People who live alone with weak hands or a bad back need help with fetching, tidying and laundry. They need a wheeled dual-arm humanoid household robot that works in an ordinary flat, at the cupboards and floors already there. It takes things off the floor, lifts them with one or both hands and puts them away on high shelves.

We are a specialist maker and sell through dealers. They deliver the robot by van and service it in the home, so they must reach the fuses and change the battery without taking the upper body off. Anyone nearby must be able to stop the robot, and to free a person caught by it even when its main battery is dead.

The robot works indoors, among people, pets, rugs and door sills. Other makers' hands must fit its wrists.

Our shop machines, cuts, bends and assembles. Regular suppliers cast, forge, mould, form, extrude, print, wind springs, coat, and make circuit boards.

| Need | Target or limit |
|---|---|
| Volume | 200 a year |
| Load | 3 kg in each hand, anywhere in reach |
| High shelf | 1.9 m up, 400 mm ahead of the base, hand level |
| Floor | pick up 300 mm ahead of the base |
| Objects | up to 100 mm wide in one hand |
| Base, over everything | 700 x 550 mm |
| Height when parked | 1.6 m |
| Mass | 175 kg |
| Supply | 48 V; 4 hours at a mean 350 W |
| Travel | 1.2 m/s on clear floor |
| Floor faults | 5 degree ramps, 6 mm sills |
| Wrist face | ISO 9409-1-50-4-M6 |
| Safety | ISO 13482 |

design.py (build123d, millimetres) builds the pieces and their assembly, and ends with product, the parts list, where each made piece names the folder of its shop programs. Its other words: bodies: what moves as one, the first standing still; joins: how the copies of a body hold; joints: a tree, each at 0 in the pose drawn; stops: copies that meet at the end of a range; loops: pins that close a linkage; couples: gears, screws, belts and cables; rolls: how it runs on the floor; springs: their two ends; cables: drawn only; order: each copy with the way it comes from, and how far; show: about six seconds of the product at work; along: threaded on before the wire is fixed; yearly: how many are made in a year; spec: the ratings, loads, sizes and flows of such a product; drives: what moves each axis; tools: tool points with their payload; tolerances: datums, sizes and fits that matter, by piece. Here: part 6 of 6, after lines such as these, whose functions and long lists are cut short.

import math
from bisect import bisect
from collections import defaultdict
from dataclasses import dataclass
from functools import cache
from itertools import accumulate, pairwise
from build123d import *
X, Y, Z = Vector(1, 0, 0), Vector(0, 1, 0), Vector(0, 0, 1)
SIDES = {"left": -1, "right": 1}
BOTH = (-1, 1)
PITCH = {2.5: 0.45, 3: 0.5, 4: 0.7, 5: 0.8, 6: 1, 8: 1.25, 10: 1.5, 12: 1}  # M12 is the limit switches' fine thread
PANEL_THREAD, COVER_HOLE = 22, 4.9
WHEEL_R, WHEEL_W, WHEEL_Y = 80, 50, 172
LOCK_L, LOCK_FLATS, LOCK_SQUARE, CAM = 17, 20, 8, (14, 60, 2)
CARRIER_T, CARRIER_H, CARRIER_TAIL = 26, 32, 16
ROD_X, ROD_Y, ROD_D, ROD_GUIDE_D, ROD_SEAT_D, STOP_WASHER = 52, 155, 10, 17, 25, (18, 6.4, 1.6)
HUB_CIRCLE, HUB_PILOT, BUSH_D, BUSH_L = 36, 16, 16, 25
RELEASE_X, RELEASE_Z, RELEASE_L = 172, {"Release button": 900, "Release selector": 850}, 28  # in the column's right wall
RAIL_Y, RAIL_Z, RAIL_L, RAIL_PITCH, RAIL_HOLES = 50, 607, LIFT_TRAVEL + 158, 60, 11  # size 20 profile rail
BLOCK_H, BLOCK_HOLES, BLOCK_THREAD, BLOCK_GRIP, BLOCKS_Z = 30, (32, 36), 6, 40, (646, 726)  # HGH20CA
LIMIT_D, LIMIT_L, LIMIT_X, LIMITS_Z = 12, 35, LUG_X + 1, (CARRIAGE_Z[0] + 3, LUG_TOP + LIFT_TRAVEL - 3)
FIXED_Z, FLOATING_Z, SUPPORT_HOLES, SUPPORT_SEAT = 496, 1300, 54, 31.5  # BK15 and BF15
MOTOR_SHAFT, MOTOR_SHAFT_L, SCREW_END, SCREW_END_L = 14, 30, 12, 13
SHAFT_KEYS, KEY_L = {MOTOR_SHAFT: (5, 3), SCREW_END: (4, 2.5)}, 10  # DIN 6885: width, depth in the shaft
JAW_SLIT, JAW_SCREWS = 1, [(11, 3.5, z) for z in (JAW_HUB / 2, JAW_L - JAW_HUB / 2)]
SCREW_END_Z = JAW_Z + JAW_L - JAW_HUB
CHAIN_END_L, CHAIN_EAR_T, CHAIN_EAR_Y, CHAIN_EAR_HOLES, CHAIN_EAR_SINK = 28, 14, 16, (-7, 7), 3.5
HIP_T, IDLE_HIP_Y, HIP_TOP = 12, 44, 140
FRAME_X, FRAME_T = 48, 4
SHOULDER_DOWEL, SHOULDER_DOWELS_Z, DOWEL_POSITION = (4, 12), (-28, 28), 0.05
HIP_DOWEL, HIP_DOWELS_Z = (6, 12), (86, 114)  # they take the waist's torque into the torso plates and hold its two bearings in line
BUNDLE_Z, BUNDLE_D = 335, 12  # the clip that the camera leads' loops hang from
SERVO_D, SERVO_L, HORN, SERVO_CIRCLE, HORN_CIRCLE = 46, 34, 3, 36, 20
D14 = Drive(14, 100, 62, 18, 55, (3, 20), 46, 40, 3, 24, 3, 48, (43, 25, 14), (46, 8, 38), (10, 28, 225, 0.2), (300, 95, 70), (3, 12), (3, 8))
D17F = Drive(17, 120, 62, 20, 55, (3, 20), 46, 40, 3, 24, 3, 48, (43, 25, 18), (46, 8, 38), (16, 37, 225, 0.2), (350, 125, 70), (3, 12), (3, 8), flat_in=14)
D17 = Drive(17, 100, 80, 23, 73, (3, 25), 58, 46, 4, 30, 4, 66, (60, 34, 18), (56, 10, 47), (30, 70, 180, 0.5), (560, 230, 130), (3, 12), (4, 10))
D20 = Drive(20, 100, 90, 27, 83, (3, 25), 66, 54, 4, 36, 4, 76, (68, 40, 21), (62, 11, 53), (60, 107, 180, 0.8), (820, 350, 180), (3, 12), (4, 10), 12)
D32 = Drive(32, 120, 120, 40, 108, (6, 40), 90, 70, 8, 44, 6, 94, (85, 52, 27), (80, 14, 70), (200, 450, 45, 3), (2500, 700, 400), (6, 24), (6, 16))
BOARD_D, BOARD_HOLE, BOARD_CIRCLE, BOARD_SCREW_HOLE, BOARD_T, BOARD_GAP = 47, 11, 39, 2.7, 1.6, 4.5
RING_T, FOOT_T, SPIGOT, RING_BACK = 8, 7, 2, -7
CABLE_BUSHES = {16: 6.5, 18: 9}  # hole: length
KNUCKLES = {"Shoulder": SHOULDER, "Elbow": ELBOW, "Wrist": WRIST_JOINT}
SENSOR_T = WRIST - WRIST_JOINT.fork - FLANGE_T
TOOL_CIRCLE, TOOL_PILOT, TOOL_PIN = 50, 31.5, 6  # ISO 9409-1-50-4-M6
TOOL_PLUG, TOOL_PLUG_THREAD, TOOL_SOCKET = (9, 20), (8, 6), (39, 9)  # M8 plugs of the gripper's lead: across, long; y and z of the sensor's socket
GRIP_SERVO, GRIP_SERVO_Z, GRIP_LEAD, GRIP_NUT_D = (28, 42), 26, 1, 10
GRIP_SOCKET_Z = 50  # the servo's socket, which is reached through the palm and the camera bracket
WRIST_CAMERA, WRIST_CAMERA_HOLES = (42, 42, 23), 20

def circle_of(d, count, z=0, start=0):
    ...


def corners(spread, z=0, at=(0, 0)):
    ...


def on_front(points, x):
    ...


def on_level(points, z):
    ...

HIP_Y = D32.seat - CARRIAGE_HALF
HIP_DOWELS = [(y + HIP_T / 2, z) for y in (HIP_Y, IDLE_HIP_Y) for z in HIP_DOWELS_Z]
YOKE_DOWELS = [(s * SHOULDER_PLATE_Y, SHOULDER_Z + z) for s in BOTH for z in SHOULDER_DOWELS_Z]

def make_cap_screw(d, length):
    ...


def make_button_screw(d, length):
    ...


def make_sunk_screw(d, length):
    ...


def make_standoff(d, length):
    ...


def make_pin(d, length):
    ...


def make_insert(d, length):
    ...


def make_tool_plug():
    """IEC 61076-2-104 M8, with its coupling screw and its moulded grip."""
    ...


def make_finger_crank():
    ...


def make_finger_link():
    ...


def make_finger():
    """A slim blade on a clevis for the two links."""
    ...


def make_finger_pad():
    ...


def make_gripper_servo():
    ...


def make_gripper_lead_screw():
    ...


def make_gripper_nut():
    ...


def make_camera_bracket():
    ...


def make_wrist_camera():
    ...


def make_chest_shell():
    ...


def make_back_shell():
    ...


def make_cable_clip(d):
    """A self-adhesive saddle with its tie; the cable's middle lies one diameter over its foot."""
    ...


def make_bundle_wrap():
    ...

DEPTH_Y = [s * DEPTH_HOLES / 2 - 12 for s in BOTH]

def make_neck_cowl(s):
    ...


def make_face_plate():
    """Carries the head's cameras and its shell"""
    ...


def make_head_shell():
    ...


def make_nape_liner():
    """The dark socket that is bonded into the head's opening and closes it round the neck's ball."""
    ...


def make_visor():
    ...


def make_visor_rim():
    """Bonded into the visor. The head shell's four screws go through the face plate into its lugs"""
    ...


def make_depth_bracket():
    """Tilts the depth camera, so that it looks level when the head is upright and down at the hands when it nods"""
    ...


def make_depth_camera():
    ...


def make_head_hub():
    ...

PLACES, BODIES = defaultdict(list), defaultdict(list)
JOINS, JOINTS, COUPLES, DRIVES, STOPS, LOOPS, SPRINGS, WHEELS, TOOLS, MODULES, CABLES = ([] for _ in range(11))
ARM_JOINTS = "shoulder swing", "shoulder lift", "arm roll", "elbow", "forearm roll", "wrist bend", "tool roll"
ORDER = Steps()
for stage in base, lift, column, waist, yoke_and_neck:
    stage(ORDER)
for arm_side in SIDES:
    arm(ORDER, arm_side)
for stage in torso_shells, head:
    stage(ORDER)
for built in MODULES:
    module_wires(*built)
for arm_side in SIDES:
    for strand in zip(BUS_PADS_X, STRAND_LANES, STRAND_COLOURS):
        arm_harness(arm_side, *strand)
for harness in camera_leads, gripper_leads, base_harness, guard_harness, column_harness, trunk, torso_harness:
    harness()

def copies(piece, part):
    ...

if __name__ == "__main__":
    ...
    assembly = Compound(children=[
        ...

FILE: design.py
        *copies("Gripper servo", make_gripper_servo()),  # Gripper servo
        *copies("Gripper lead screw", make_gripper_lead_screw()),  # Gripper lead screw
        *copies("Gripper nut", make_gripper_nut()),  # Gripper nut
        *copies("Finger", make_finger()),  # Finger
        *copies("Finger pad", make_finger_pad()),  # Finger pad
        *copies("Finger crank", make_finger_crank()),  # Finger crank
        *copies("Finger link", make_finger_link()),  # Finger link
        *copies("Camera bracket", make_camera_bracket()),  # Camera bracket
        *copies("Wrist camera", make_wrist_camera()),  # Wrist camera
        *copies("Tool plug", make_tool_plug()),  # Tool plug
        *copies("Chest shell", make_chest_shell()),  # Chest shell
        *copies("Front neck cowl", make_neck_cowl(-1)),  # Front neck cowl
        *copies("Back shell", make_back_shell()),  # Back shell
        *copies("Rear neck cowl", make_neck_cowl(1)),  # Rear neck cowl
        *copies("Bundle clip", make_cable_clip(BUNDLE_D)),  # Bundle clip
        *copies("Bundle wrap", make_bundle_wrap()),  # Bundle wrap
        *copies("Head shell", make_head_shell()),  # Head shell
        *copies("Nape liner", make_nape_liner()),  # Nape liner
        *copies("Face plate", make_face_plate()),  # Face plate
        *copies("Head hub", make_head_hub()),  # Head hub
        *copies("Depth bracket", make_depth_bracket()),  # Depth bracket
        *copies("Depth camera", make_depth_camera()),  # Depth camera
        *copies("Visor rim", make_visor_rim()),  # Visor rim
        *copies("Visor", make_visor()),  # Visor
        *copies("Button screw M3x8", make_button_screw(3, 8)),  # Button screw M3x8
        *copies("Button screw M3x10", make_button_screw(3, 10)),  # Button screw M3x10
        *copies("Button screw M4x8", make_button_screw(4, 8)),  # Button screw M4x8
        *copies("Button screw M4x10", make_button_screw(4, 10)),  # Button screw M4x10
        *copies("Cap screw M2.5x10", make_cap_screw(2.5, 10)),  # Cap screw M2.5x10
        *copies("Cap screw M2.5x12", make_cap_screw(2.5, 12)),  # Cap screw M2.5x12
        *copies("Cap screw M3x12", make_cap_screw(3, 12)),  # Cap screw M3x12
        *copies("Cap screw M3x20", make_cap_screw(3, 20)),  # Cap screw M3x20
        *copies("Cap screw M3x25", make_cap_screw(3, 25)),  # Cap screw M3x25
        *copies("Cap screw M4x12", make_cap_screw(4, 12)),  # Cap screw M4x12
        *copies("Cap screw M4x16", make_cap_screw(4, 16)),  # Cap screw M4x16
        *copies("Cap screw M5x16", make_cap_screw(5, 16)),  # Cap screw M5x16
        *copies("Cap screw M5x35", make_cap_screw(5, 35)),  # Cap screw M5x35
        *copies("Cap screw M5x45", make_cap_screw(5, 45)),  # Cap screw M5x45
        *copies("Cap screw M6x10", make_cap_screw(6, 10)),  # Cap screw M6x10
        *copies("Cap screw M6x16", make_cap_screw(6, 16)),  # Cap screw M6x16
        *copies("Cap screw M6x20", make_cap_screw(6, 20)),  # Cap screw M6x20
        *copies("Cap screw M6x35", make_cap_screw(6, 35)),  # Cap screw M6x35
        *copies("Cap screw M6x40", make_cap_screw(6, 40)),  # Cap screw M6x40
        *copies("Cap screw M8x16", make_cap_screw(8, 16)),  # Cap screw M8x16
        *copies("Cap screw M8x25", make_cap_screw(8, 25)),  # Cap screw M8x25
        *copies("Cap screw M8x35", make_cap_screw(8, 35)),  # Cap screw M8x35
        *copies("Cap screw M8x75", make_cap_screw(8, 75)),  # Cap screw M8x75
        *copies("Cap screw M10x16", make_cap_screw(10, 16)),  # Cap screw M10x16
        *copies("Sunk screw M6x25", make_sunk_screw(6, 25)),  # Sunk screw M6x25
        *copies("Sunk screw M8x25", make_sunk_screw(8, 25)),  # Sunk screw M8x25
        *copies("Insert M3x4", make_insert(3, 4)),  # Insert M3x4
        *copies("Insert M4x8", make_insert(4, 8)),  # Insert M4x8
        *copies("Pin 3x8", make_pin(3, 8)),  # Pin 3x8
        *copies("Pin 3x10", make_pin(3, 10)),  # Pin 3x10
        *copies("Pin 3x12", make_pin(3, 12)),  # Pin 3x12
        *copies("Pin 3x20", make_pin(3, 20)),  # Pin 3x20
        *copies("Pin 4x10", make_pin(4, 10)),  # Pin 4x10
        *copies("Pin 4x12", make_pin(4, 12)),  # Pin 4x12
        *copies("Pin 4x16", make_pin(4, 16)),  # Pin 4x16
        *copies("Pin 4x26", make_pin(4, 26)),  # Pin 4x26
        *copies("Pin 6x12", make_pin(6, 12)),  # Pin 6x12
        *copies("Pin 6x16", make_pin(6, 16)),  # Pin 6x16
        *copies("Pin 6x24", make_pin(6, 24)),  # Pin 6x24
        *copies("Pin 12x50", make_pin(12, 50)),  # Pin 12x50
        *copies("Standoff M3x45", make_standoff(3, 45)),  # Standoff M3x45
        *copies("Standoff M3x50", make_standoff(3, 50)),  # Standoff M3x50
        *copies("Standoff M4x12", make_standoff(4, 12)),  # Standoff M4x12
    ])


# ======== What is made and what is bought
PIECES = {}
AL, HARD_AL, SHEET_AL = "aluminium 6061-T6", "aluminium 7075-T6", "aluminium 5052-H32"
WHITE, SILVER, SLATE, BLACK = "#eeeef4 paint", "#b4b6c0 paint", "#3d4554 paint", "#25282d paint"


def made(material, finish, *names):
    PIECES.update({name: {"folder": name.lower().replace(" ", "_"), "material": material, "finish": finish} for name in names})


def bought(piece, what, finish, grams, material="steel", threads=()):
    PIECES[piece] = {"bought": what, "finish": finish, "material": material, "grams": round(grams, 1), **({"threads": list(threads)} if threads else {})}


def tapped(points, way, d, depth, male=False, pitch=None):
    return [{"male": male, "d": d, "pitch": pitch or PITCH.get(d, 1), "from": Vector(p), "to": Vector(p) + way * depth} for p in points]


def panel_thread(length):
    return tapped([(0, 0, 0)], -Z, PANEL_THREAD, length, True)


def plug_thread(point, way, male=False):
    d, length = TOOL_PLUG_THREAD
    return tapped([point], way, d, length + (not male), male, pitch=1)


def list_modules():
    for m in D14, D17F, D17, D20, D32:
        n, (gears, motor, brake) = m.name, m.grams
        made(HARD_AL, "aluminium", f"Housing {n}", f"Bearing plate {m.frame}")
        made("steel C45", "steel", f"Rotor shaft {n}")
        made(AL, "aluminium", f"Cable tube {n}")
        reducer = "flat " * bool(m.flat_in) + f"strain wave reducer size {m.size}, {m.ratio}:1, hollow, with crossed-roller output bearing and lip seal"
        bought(f"Reducer ring {n}", reducer, "steel", 0.55 * gears)
        bought(f"Reducer output {n}", reducer, "steel", 0.35 * gears, threads=tapped(circle_of(m.out_circle, 12), -Z, m.out_screw, m.hub - 2))
        bought(f"Wave generator {n}", reducer, "blackened steel", 0.1 * gears)
        bought(f"Output seal {n}", reducer, "black rubber", 1, "rubber NBR")
        frameless = f"frameless servo motor {m.stator[0]} x {m.stator[2]}, 48 V"
        bought(f"Stator {n}", frameless, "copper", 0.85 * motor)
        bought(f"Rotor {n}", frameless, "blackened steel", 0.15 * motor)
        holding = f"spring-applied brake {m.rating[3]} N m, 48 V, with floating disc for a shaft with two flats"
        bought(f"Brake {m.frame}", holding, "blackened steel", 0.9 * brake, threads=tapped(circle_of(BOARD_CIRCLE, 3, -m.brake[1]), Z, 2.5, 5.5))
        bought(f"Brake disc {m.frame}", holding, "steel", 0.1 * brake)
    for ring, grams in ("inner", 2.5), ("outer", 4.5):
        bought(f"Rotor bearing {ring} ring", "deep groove ball bearing 6802-2RZ, 15 x 24 x 5, clearance C3", "steel", grams)
    bought("Wave spring", "wave washer 19.5 x 23.6 x 0.25, 1.5 high, 50 N at 0.5", "steel", 0.3, "spring steel")
    PIECES["Wave spring"]["flexible"] = True
    bought("Motor encoder ring", "magnetic nonius encoder ring 33 x 15, ferrite, 32 and 31 pole pairs, on a steel hub", "blackened steel", 9)
    bought("Output encoder ring", "magnetic encoder ring 15 x 9.5 x 2, NdFeB, 2 poles", "nickel", 1.6)
    for d, length in CABLE_BUSHES.items():
        bought(f"Cable bush {d}", f"nylon cable bush {d} x {d - 3} x {length}", "black plastic", 0.6, "PA6")
    bought("Joint plug", "overmoulded cable plug 6.8 mm, keyed, snap-in, 60 V, 2 x 15 A and 3 x 2 A", "black plastic", 1, "TPU")
    bought("Joint socket", "overmoulded cable socket 7 mm with self-adhesive foot, keyed, 60 V, 2 x 15 A and 3 x 2 A", "black plastic", 1.5, "TPU")
    made("PC V0", "black plastic", "Board carrier", "Tail clamp")
    made("PA12", "black plastic", "Socket seat")
    made("FR4", "green plastic", "Drive board", "Power board")


def list_upper_body():
    for label in KNUCKLES:
        made(HARD_AL, "aluminium", f"{label} stem link", f"{label} fork link")
        made("ABS", WHITE, f"{label} stem cover")
    made("ABS", WHITE, "Shoulder cap", "Armpit cover", "Armpit cheek", *(f"{label} {half} side cover" for label in ("Elbow", "Wrist") for half in ("free", "drive")))
    made(AL, "aluminium", "Left cantilever", "Right cantilever", "Drive hip plate", "Idle hip plate", "Torso plate", "Shoulder plate", "Neck plate", "Head arm",
         "Face plate", "Tool flange")
    made(AL, "black anodised", "Coupling", "Palm half", "Finger crank", "Finger link", "Finger")
    made("alloy steel 42CrMo4", "blackened steel", "Crosshead")
    made("structural steel S355", "zinc steel", "Neck bracket")
    made(SHEET_AL, "aluminium", "Camera bracket", "Depth bracket")
    made("steel C45", "steel", "Waist axle")
    made("silicone", "black rubber", "Finger pad")
    made("ABS", BLACK, "Left waist cover", "Right waist cover", "Front hip cover", "Rear hip cover")
    made("ABS", WHITE, "Chest shell", "Back shell", "Head shell")
    made("ABS", SLATE, "Front neck cowl", "Rear neck cowl", "Left neck cover", "Right neck cover")
    made("ABS", "black plastic", "Visor rim", "Nape liner")
    made("PC", "#121316 plastic", "Visor")
    bought("Bundle clip", "self-adhesive saddle 23 mm with cable tie", "black plastic", 3, "PA6")
    bought("Bundle wrap", "hook-and-loop cable strap 40 wide", "black rubber", 2, "nylon webbing")
    bought("Neck grommet", "cable grommet 16 x 11", "black rubber", 2, "rubber EPDM")
    bought("Cable clip", "self-adhesive saddle with cable tie", "black plastic", 0.3, "PA6")
    servo = "planetary servo actuator 46 mm, 36:1, 48 V, with absolute encoder"
    bought("Head servo", servo, "black paint", 150, "aluminium", tapped(circle_of(SERVO_CIRCLE, 4, start=45), Z, 3, 10))
    bought("Head servo output", servo, "steel", 50, threads=tapped(circle_of(HORN_CIRCLE, 4, start=45), -Z, 3, 10))
    bought("Depth camera", "stereo depth camera 90 x 25 x 25, USB", "aluminium", 72, "aluminium", tapped([(y, 0, 0) for y in DEPTH_Y], Z, 3, 8))
    bought("Wrist camera", "stereo depth camera 42 x 42 x 23, USB", "aluminium", 60, "aluminium",
           tapped([(0, s * WRIST_CAMERA_HOLES / 2, 0) for s in BOTH], Z, 3, 7))
    bought("Fisheye camera", "fisheye camera module 16 mm, USB", "black plastic", 10, "ABS")
    bought("Head hub", "USB 3 hub, 4 ports, 5 V 3 A by USB-C", "black plastic", 15, "ABS")
    bought("Torso hub", "junction box with branch fuses 3 x 15 A and 5 A, and a USB and CAN to Ethernet bridge, PoE 20 W", "black paint", 180, "aluminium")
    bought("Force sensor", "six-axis force and torque sensor, ISO 9409-1-50-4-M6, with M8 tool socket", "aluminium", 200, "aluminium",
           tapped(circle_of(TOOL_CIRCLE, 4, SENSOR_T), -Z, 6, 10) + plug_thread((0, *TOOL_SOCKET), -Z))
    bought("Tool plug", "M8 cable plug, 5 poles, 60 V 3 A", "nickel", 5, "brass", plug_thread((0, 0, 0), -Z, True))
    feed = "geared servo 28 mm, 48 V 30 W, with encoder, release input and self-locking lead screw 6 x 1"
    bought("Gripper servo", feed, "black paint", 150, threads=plug_thread((0, GRIP_SERVO[0] / 2, GRIP_SOCKET_Z - GRIP_SERVO_Z), -Y))
    for piece, finish, grams in ("Gripper lead screw", "steel", 18), ("Gripper nut", "brass", 4):
        bought(piece, feed, finish, grams)


def list_column():
    made("aluminium 6063-T6", "aluminium", "Spine", "Front strip", "Left cover rail", "Right cover rail")
    made(AL, "aluminium", "Carriage", "Motor plate", "Electronics tray")
    made(SHEET_AL, "aluminium", "Cover stay")
    made(SHEET_AL, "black anodised", "Chain guide")
    made("mild steel S235", "zinc steel", "Gusset")
    made("ABS", WHITE, "Front column cover", "Rear column cover")
    made("ABS", SILVER, "Nose cap")
    guide = "profile rail size 20 with two HGH20CA blocks"
    bought("Rail", guide, "steel", 2.21 * RAIL_L)
    bought("Guide block", guide, "steel", 300, threads=tapped(on_front([p[:2] for p in corners(BLOCK_HOLES)], -BLOCK_H), X, 5, BLOCK_THREAD))
    bought("Buffer", "rubber buffer 20 x 20 x 26 with steel sleeve", "black rubber", 14, "rubber NR")
    bought("Limit switch", "inductive limit switch M12x1, 4 mm, 24 V", "brass", 20, "brass", tapped([(0, 0, 0)], Z, LIMIT_D, LIMIT_L, True))
    bought("Web grommet", "cable grommet 27 x 18, wall 10", "black rubber", 6, "rubber EPDM")
    bought("Fixed chain end", "fixed end bracket of energy chain 10 x 20, with strain relief", "black plastic", 10, "PA66-GF30",
           tapped([(0, CHAIN_EAR_Y, z) for z in CHAIN_EAR_HOLES], X, 3, CHAIN_EAR_T))
    bought("Moving chain end", "energy chain 10 x 20, radius 48, 440 long, with its moving end bracket and strain relief", "black plastic", 90, "PA66-GF30")
    bought("Ball screw", "ball screw 20 x 10 with nut", "steel", 2050,
           threads=tapped([(0, 0, SCREW_END_Z + SCREW_END_L)], Z, 15, FIXED_Z + 2 - SCREW_END_Z - SCREW_END_L, True))
    bought("Ball nut", "ball screw 20 x 10 with nut", "steel", 360)
    bought("Lock nut", "lock nut M15x1", "blackened steel", 18, threads=tapped([(0, 0, 0)], -Z, 15, 8))
    bought("Fixed support", "BK15 support unit with angular-contact bearing pair", "blackened steel", 580)
    bought("Floating support", "BF15 support unit with ball bearing", "blackened steel", 400)
    bought("Lift coupling", "jaw coupling 30 x 35, 12.5 N m, clamping hubs bored 14 and 12 with keyways", "aluminium", 50, "aluminium",
           tapped([(x, -JAW_SLIT / 2, z) for x, _, z in JAW_SCREWS], -Y, 3, 11))
    for piece, shaft in ("Motor key", MOTOR_SHAFT), ("Screw key", SCREW_END):
        width, _ = SHAFT_KEYS[shaft]
        bought(piece, f"parallel key DIN 6885 A {width} x {width} x {KEY_L}", "steel", 0.007 * width * width * KEY_L)
    servo = "servo motor 60 mm, 48 V 400 W, 1.27 N m, with brake 1.5 N m and multi-turn encoder"
    bought("Lift motor", servo, "black paint", 1400, "aluminium")
    bought("Lift motor shaft", servo, "steel", 430)
    bought("Computer", "embedded GPU computer 64 GB, 24 V 60 W", "aluminium", 900, "aluminium")
    bought("Lift drive", "servo drive 48 V 15 A, 30 A peak, with brake output, brake release input and dynamic brake", "black paint", 350, "aluminium")
    bought("Network switch", "Ethernet switch, 8 ports, with PoE, 24 V 4 W", "dark grey paint", 200, "aluminium")
    bought("Fan", "fan 60 x 15, 24 V 2 W", "black plastic", 35, "PBT-GF30")
    bought("Screen", "touch screen with cover glass, 24 V 12 W", "#14181e plastic", 750, "glass")
    bought("Speaker", "loudspeaker 40 mm, 5 W, with grille", "black plastic", 40, "ABS")
    bought("Stop button", "emergency stop button 22 mm, twist release, two break contacts", "red plastic", 45, "PA6", panel_thread(36))
    bought("Power button", "latching push button 22 mm, 60 V 2 A", "chrome", 35, threads=panel_thread(18))
    bought("Release battery", "standby lithium battery 48 V 0.8 Ah with protection board, thermistor, fuse 3 A and charger for 24 V", "blue paint", 350)
    bought("Release button", "momentary push button 22 mm with guard collar, 60 V 3 A", "yellow plastic", 30, "PA6", panel_thread(RELEASE_L))
    bought("Release selector", "rotary switch 22 mm, six positions, 60 V 3 A", "black plastic", 35, "PA6", panel_thread(RELEASE_L))


def list_base():
    made("mild steel S235", "black paint", "Counterweight", "Load deck")
    made(AL, "black paint", "Chassis")
    made(AL, "aluminium", "Wheel carrier", "Pivot block", "Front skirt post")
    made("steel C45", "zinc steel", "Deck post", "Guide rod")
    made("spring steel", "blackened steel", "Wheel spring")
    made("ABS", WHITE, "Front skirt", "Rear skirt")
    made("ABS", "#cfd0d8 paint", "Deck cover")
    made(SHEET_AL, "#cfd0d8 paint", "Deck filler")
    made(SHEET_AL, SILVER, "Slot wall")
    made("ABS", SILVER, "Hatch")
    made("ABS", SLATE, "Wheel arch")
    bought("Bumper", "self-adhesive safety switching edge 15 x 13, 820 long, ISO 13856-2, with end resistor 8.2 k", "black rubber", 130, "rubber EPDM")
    bought("Range sensor", "ultrasonic range sensor 16 mm, 3 m, 24 V 0.25 W", "black plastic", 8, "ABS")
    bought("Cliff sensor", "time-of-flight cliff sensor, 24 V 0.2 W", "black plastic", 5, "ABS")
    hub = "hub servo motor 160 mm, 48 V 250 W, 10 N m, with encoder, parking brake and tyre"
    bought("Hub stator", hub, "steel", 2400, threads=tapped(circle_of(HUB_CIRCLE, 4, ROD_Y + CARRIER_T / 2 - WHEEL_Y, 45), Z, 5, 12))
    bought("Hub rotor", hub, "black paint", 1600, "aluminium")
    bought("Tyre", hub, "#6c6e70 plastic", 250, "polyurethane")
    bought("Guide bush", "sintered bronze bush 12 x 16 x 25", "bronze", 15, "sintered bronze")
    bought("Stop washer", "large washer 6.4 x 18 x 1.6", "zinc steel", 2.8)
    for piece, finish, grams in ("Castor plate", "zinc steel", 120), ("Castor fork", "zinc steel", 190), ("Castor wheel", "dark grey plastic", 150):
        bought(piece, "swivel castor 75 mm, 80 kg", finish, grams)
    bought("Battery", "lithium iron phosphate battery 48 V 30 Ah with protection board and thermistor", "blue paint", 14000)
    bought("Charging fuse", "self-adhesive inline holder with blade fuse 80 V 10 A", "black plastic", 12, "PA6")
    bought("Charging relay", "DC power relay 80 V 20 A, normally open, with suppressed coil 12 V 1 W", "black plastic", 60, "PBT-GF30")
    bought("Deck grommet", "cable grommet 42 x 28", "black rubber", 16, "rubber EPDM")
    bought("Wheel drive", "two-axis hub servo drive 48 V, 2 x 20 A peak, with brake outputs, brake release input and braking resistor", "black paint", 480, "aluminium")
    bought("Converter", "DC converter 48 V to 24 V, 240 W, with remote input", "aluminium", 300, "aluminium")
    bought("Contactor", "DC contactor 48 V 100 A, with mirror contact and suppressed coil 48 V 3 W", "black plastic", 190, "PBT-GF30")
    bought("Safety controller", "two-channel safety controller with inputs for switching edges and sensors, delayed outputs, contactor monitoring and Ethernet, 24 V 3 W",
           "yellow plastic", 200, "PA6")
    bought("Lidar", "lidar scanner 60 mm, with two field outputs, Ethernet, 24 V 3 W", "black plastic", 190, "PC")
    bought("Light strip", "flexible LED strip in diffuser, 24 V 2 W", "#9a86ee plastic", 8, "PVC")
    lock = "quarter-turn cam lock 22 mm with detent and two keys"
    bought("Hatch lock", lock, "blackened steel", 35, threads=panel_thread(LOCK_L))
    bought("Lock barrel", lock, "blackened steel", 25, threads=tapped([(0, 0, -LOCK_L - CAM[2])], Z, 4, 11))
    bought("Lock cam", "two-winged cranked cam for a square of 8", "zinc steel", 16)
    bought("Cam washer", "large washer 4.3 x 12 x 1", "zinc steel", 0.8)
    bought("Charging socket", "charging socket 22 mm, 60 V 15 A, with two pilot contacts and sprung cap", "black plastic", 20, "PA6", panel_thread(16))


def list_fasteners():
    standards = {"Cap screw": "ISO4762", "Button screw": "ISO7380", "Sunk screw": "ISO10642", "Pin": "ISO2338", "Insert": "INSERT"}
    for piece in PLACES:
        kind, _, size = piece.rpartition(" ")
        if kind in standards:
            PIECES[piece] = {"bought": f"{standards[kind]} {size}"}
        elif kind == "Standoff":
            d, length = map(int, size[1:].split("x"))
            threads = tapped([(0, 0, 0)], -Z, d, 2 * d, True) + tapped([(0, 0, length)], -Z, d, 8)
            bought(piece, f"hexagon spacer {size}, male and female", "zinc steel", 0.021 * d * d * length, threads=threads)
    PIECES.update({f"Waist bearing {ring} ring": {"bought": "BEARING 6805"} for ring in ("inner", "outer")})
    PIECES["Switch nut"] = {"bought": "ISO4035 M12x1"}
    bought("Panel nut", "panel nut M22x1", "zinc steel", 5, threads=tapped([(0, 0, 0)], -Z, PANEL_THREAD, 4))


def dowel_holes(points):
    return {"features": [{"at": list(point), "size": "H7", "position": DOWEL_POSITION} for point in points]}


def arms(*turns):
    return {f"{side} {joint}": angle for side, angles in zip(SIDES, turns) for joint, angle in zip(ARM_JOINTS, angles)}


for listing in list_modules, list_upper_body, list_column, list_base, list_fasteners:
    listing()

product = {
    "name": "Wheeled dual-arm humanoid household robot",
    "yearly": 200,
    "pieces": PIECES,
    "bodies": BODIES,
    "joins": JOINS,
    "joints": JOINTS,  # the driven hinges end at the controller's limits, and it keeps the limbs off each other
    "stops": STOPS,
    "loops": LOOPS,
    "couples": COUPLES,  # the teeth and threads of the bought reducers and screws aren't drawn
    "springs": SPRINGS,
    "drives": DRIVES,
    "tools": TOOLS,
    "rolls": {"along": [-1, 0, 0], "wheels": WHEELS},
    # Supply rails
    #   48 V battery rail, 30 Ah, fused 40 A on the power board. It feeds the converter (7.5 A fuse), which the power button turns on.
    #   48 V drive rail behind two contactors in series: wheel drive 20 A, lift drive 15 A, upper body 30 A, each with its fuse.
    #   48 V release rail from the release battery, 0.8 Ah, fused 3 A; the 24 V rail keeps it charged.
    #   24 V, 10 A from the converter: computer, network switch, screen and fans. The torso hub runs on the switch's PoE.
    #   24 V, three times 0.3 A, made on the power board: lidar and limit switches 0.16 A, light strips 0.17 A, safety controller with range
    #   and cliff sensors 0.22 A. 12 V, 5 V and 3.3 V are made on each drive board.
    #   Charging, 8 A: socket, charging relay, 10 A fuse, battery. The relay's coil hangs on the socket's pilot contacts, which only the
    #   charger feeds and which meet last, so the open socket is dead.
    #   Cores: battery and contactors 6 mm2; trunk 4 mm2; drives and charging 2.5 mm2; each arm and the waist 1.5 mm2, behind 15 A in the
    #   torso hub; head 0.5 mm2 behind 5 A; brake release 0.25 mm2. The controller holds each arm's mean current to 15 A.
    # Motors, brakes and encoders
    #   Waist and 14 arm joints: each motor, brake and pair of encoder rings has its module's drive board; 48 V, CAN and the release core go
    #   from the torso hub from board to board through the hollow shafts, on to the force sensor, and by its M8 socket to the gripper servo.
    #   Each board's outgoing tail is clamped to it and ends in a plug that passes the tube; the next board's tail ends in a socket on the link.
    #   Head servos: their own drives, on the drive rail and CAN from the torso hub through the neck.
    #   Hub motors with encoders and brakes: wheel drive, one cable each. Lift servo with encoder and brake: lift drive, one cable.
    # Data
    #   Ethernet from the network switch: computer, lift drive, lidar, safety controller and, through the energy chain, torso hub. CAN from the
    #   computer: wheel drive. USB: the head's four cameras to the head hub; that and the wrist cameras to the torso hub; column cameras, screen
    #   and loudspeaker to the computer. Limit switches: by way of the power board to the lift drive. Fans: the computer's fan outputs.
    # Stop
    #   Each of the stop button's two contacts has a channel of the safety controller, and so has each bumper, whose end resistor it watches.
    #   The drives ramp down, then both contactors open and all brakes fall in. It arms again only on a command from the screen, with both
    #   mirror contacts shut: first contactor, precharge through 10 ohms, second contactor. The lidar's fields, the range sensors and the cliff
    #   sensors stop the wheels through it too. The base stops in 45 mm from 0.25 m/s, and goes faster only forward, with the torso upright and
    #   2 m of floor that lidar, range sensors and depth camera find free. Leaning past 45 degrees, the hands pull 45 N at most beyond their load.
    # Brake release
    #   While the release button is held, the release rail feeds the brakes that the selector picks: left arm, right arm (each opens its
    #   gripper too), waist, lift or wheels. It needs neither drive rail, main battery nor computer. The bridges stay unpowered and short their
    #   windings, so that what is let go sinks slowly.
    "cables": CABLES,  # a cable of several cores is drawn as one, and but for the arms' without its plugs
    "order": ORDER,
    "tolerances": {"Torso plate": dowel_holes(on_level(YOKE_DOWELS + HIP_DOWELS, FRAME_T / 2)),
                   **{piece: dowel_holes((s * (FRAME_X - FRAME_T), y + HIP_T / 2, z) for z in HIP_DOWELS_Z for s in BOTH)
                      for piece, y in (("Drive hip plate", HIP_Y), ("Idle hip plate", IDLE_HIP_Y))},
                   "Shoulder plate": dowel_holes((x, s * (FRAME_X - FRAME_T), -RING_T / 2) for x in SHOULDER_DOWELS_Z for s in BOTH)},
    "show": [
        {"move": {"roll": 250, "lift": 280, "waist": -5, "head yaw": 20, "head pitch": 15, "right grip": 11,
                  **arms((5, -5, -5, 25, 70, -90, -25), (-5, -20, -5, 30, 30, -15, -60))}, "seconds": 2},
        {"move": {"lift": 40, "waist": 25, "head yaw": 0, "head pitch": 0,
                  **arms((-40, -25, 50, 25, 55, -105, 0), (35, -25, -25, 30, 40, -45, -75))}, "seconds": 1.8},
        {"move": {"left grip": -11, "right grip": 0}, "seconds": 0.9},
        {"move": {"lift": 300, "waist": -5, "head yaw": -25, "head pitch": 15,
                  **arms((5, 5, -10, 25, 75, -80, -40), (5, -15, -20, 30, 25, 0, -40))}, "seconds": 1.8},
    ],
    "spec": {"grams": 150000, "volts": 48, "watts": 350, "run_hours": 4},  # the power is an estimate
}
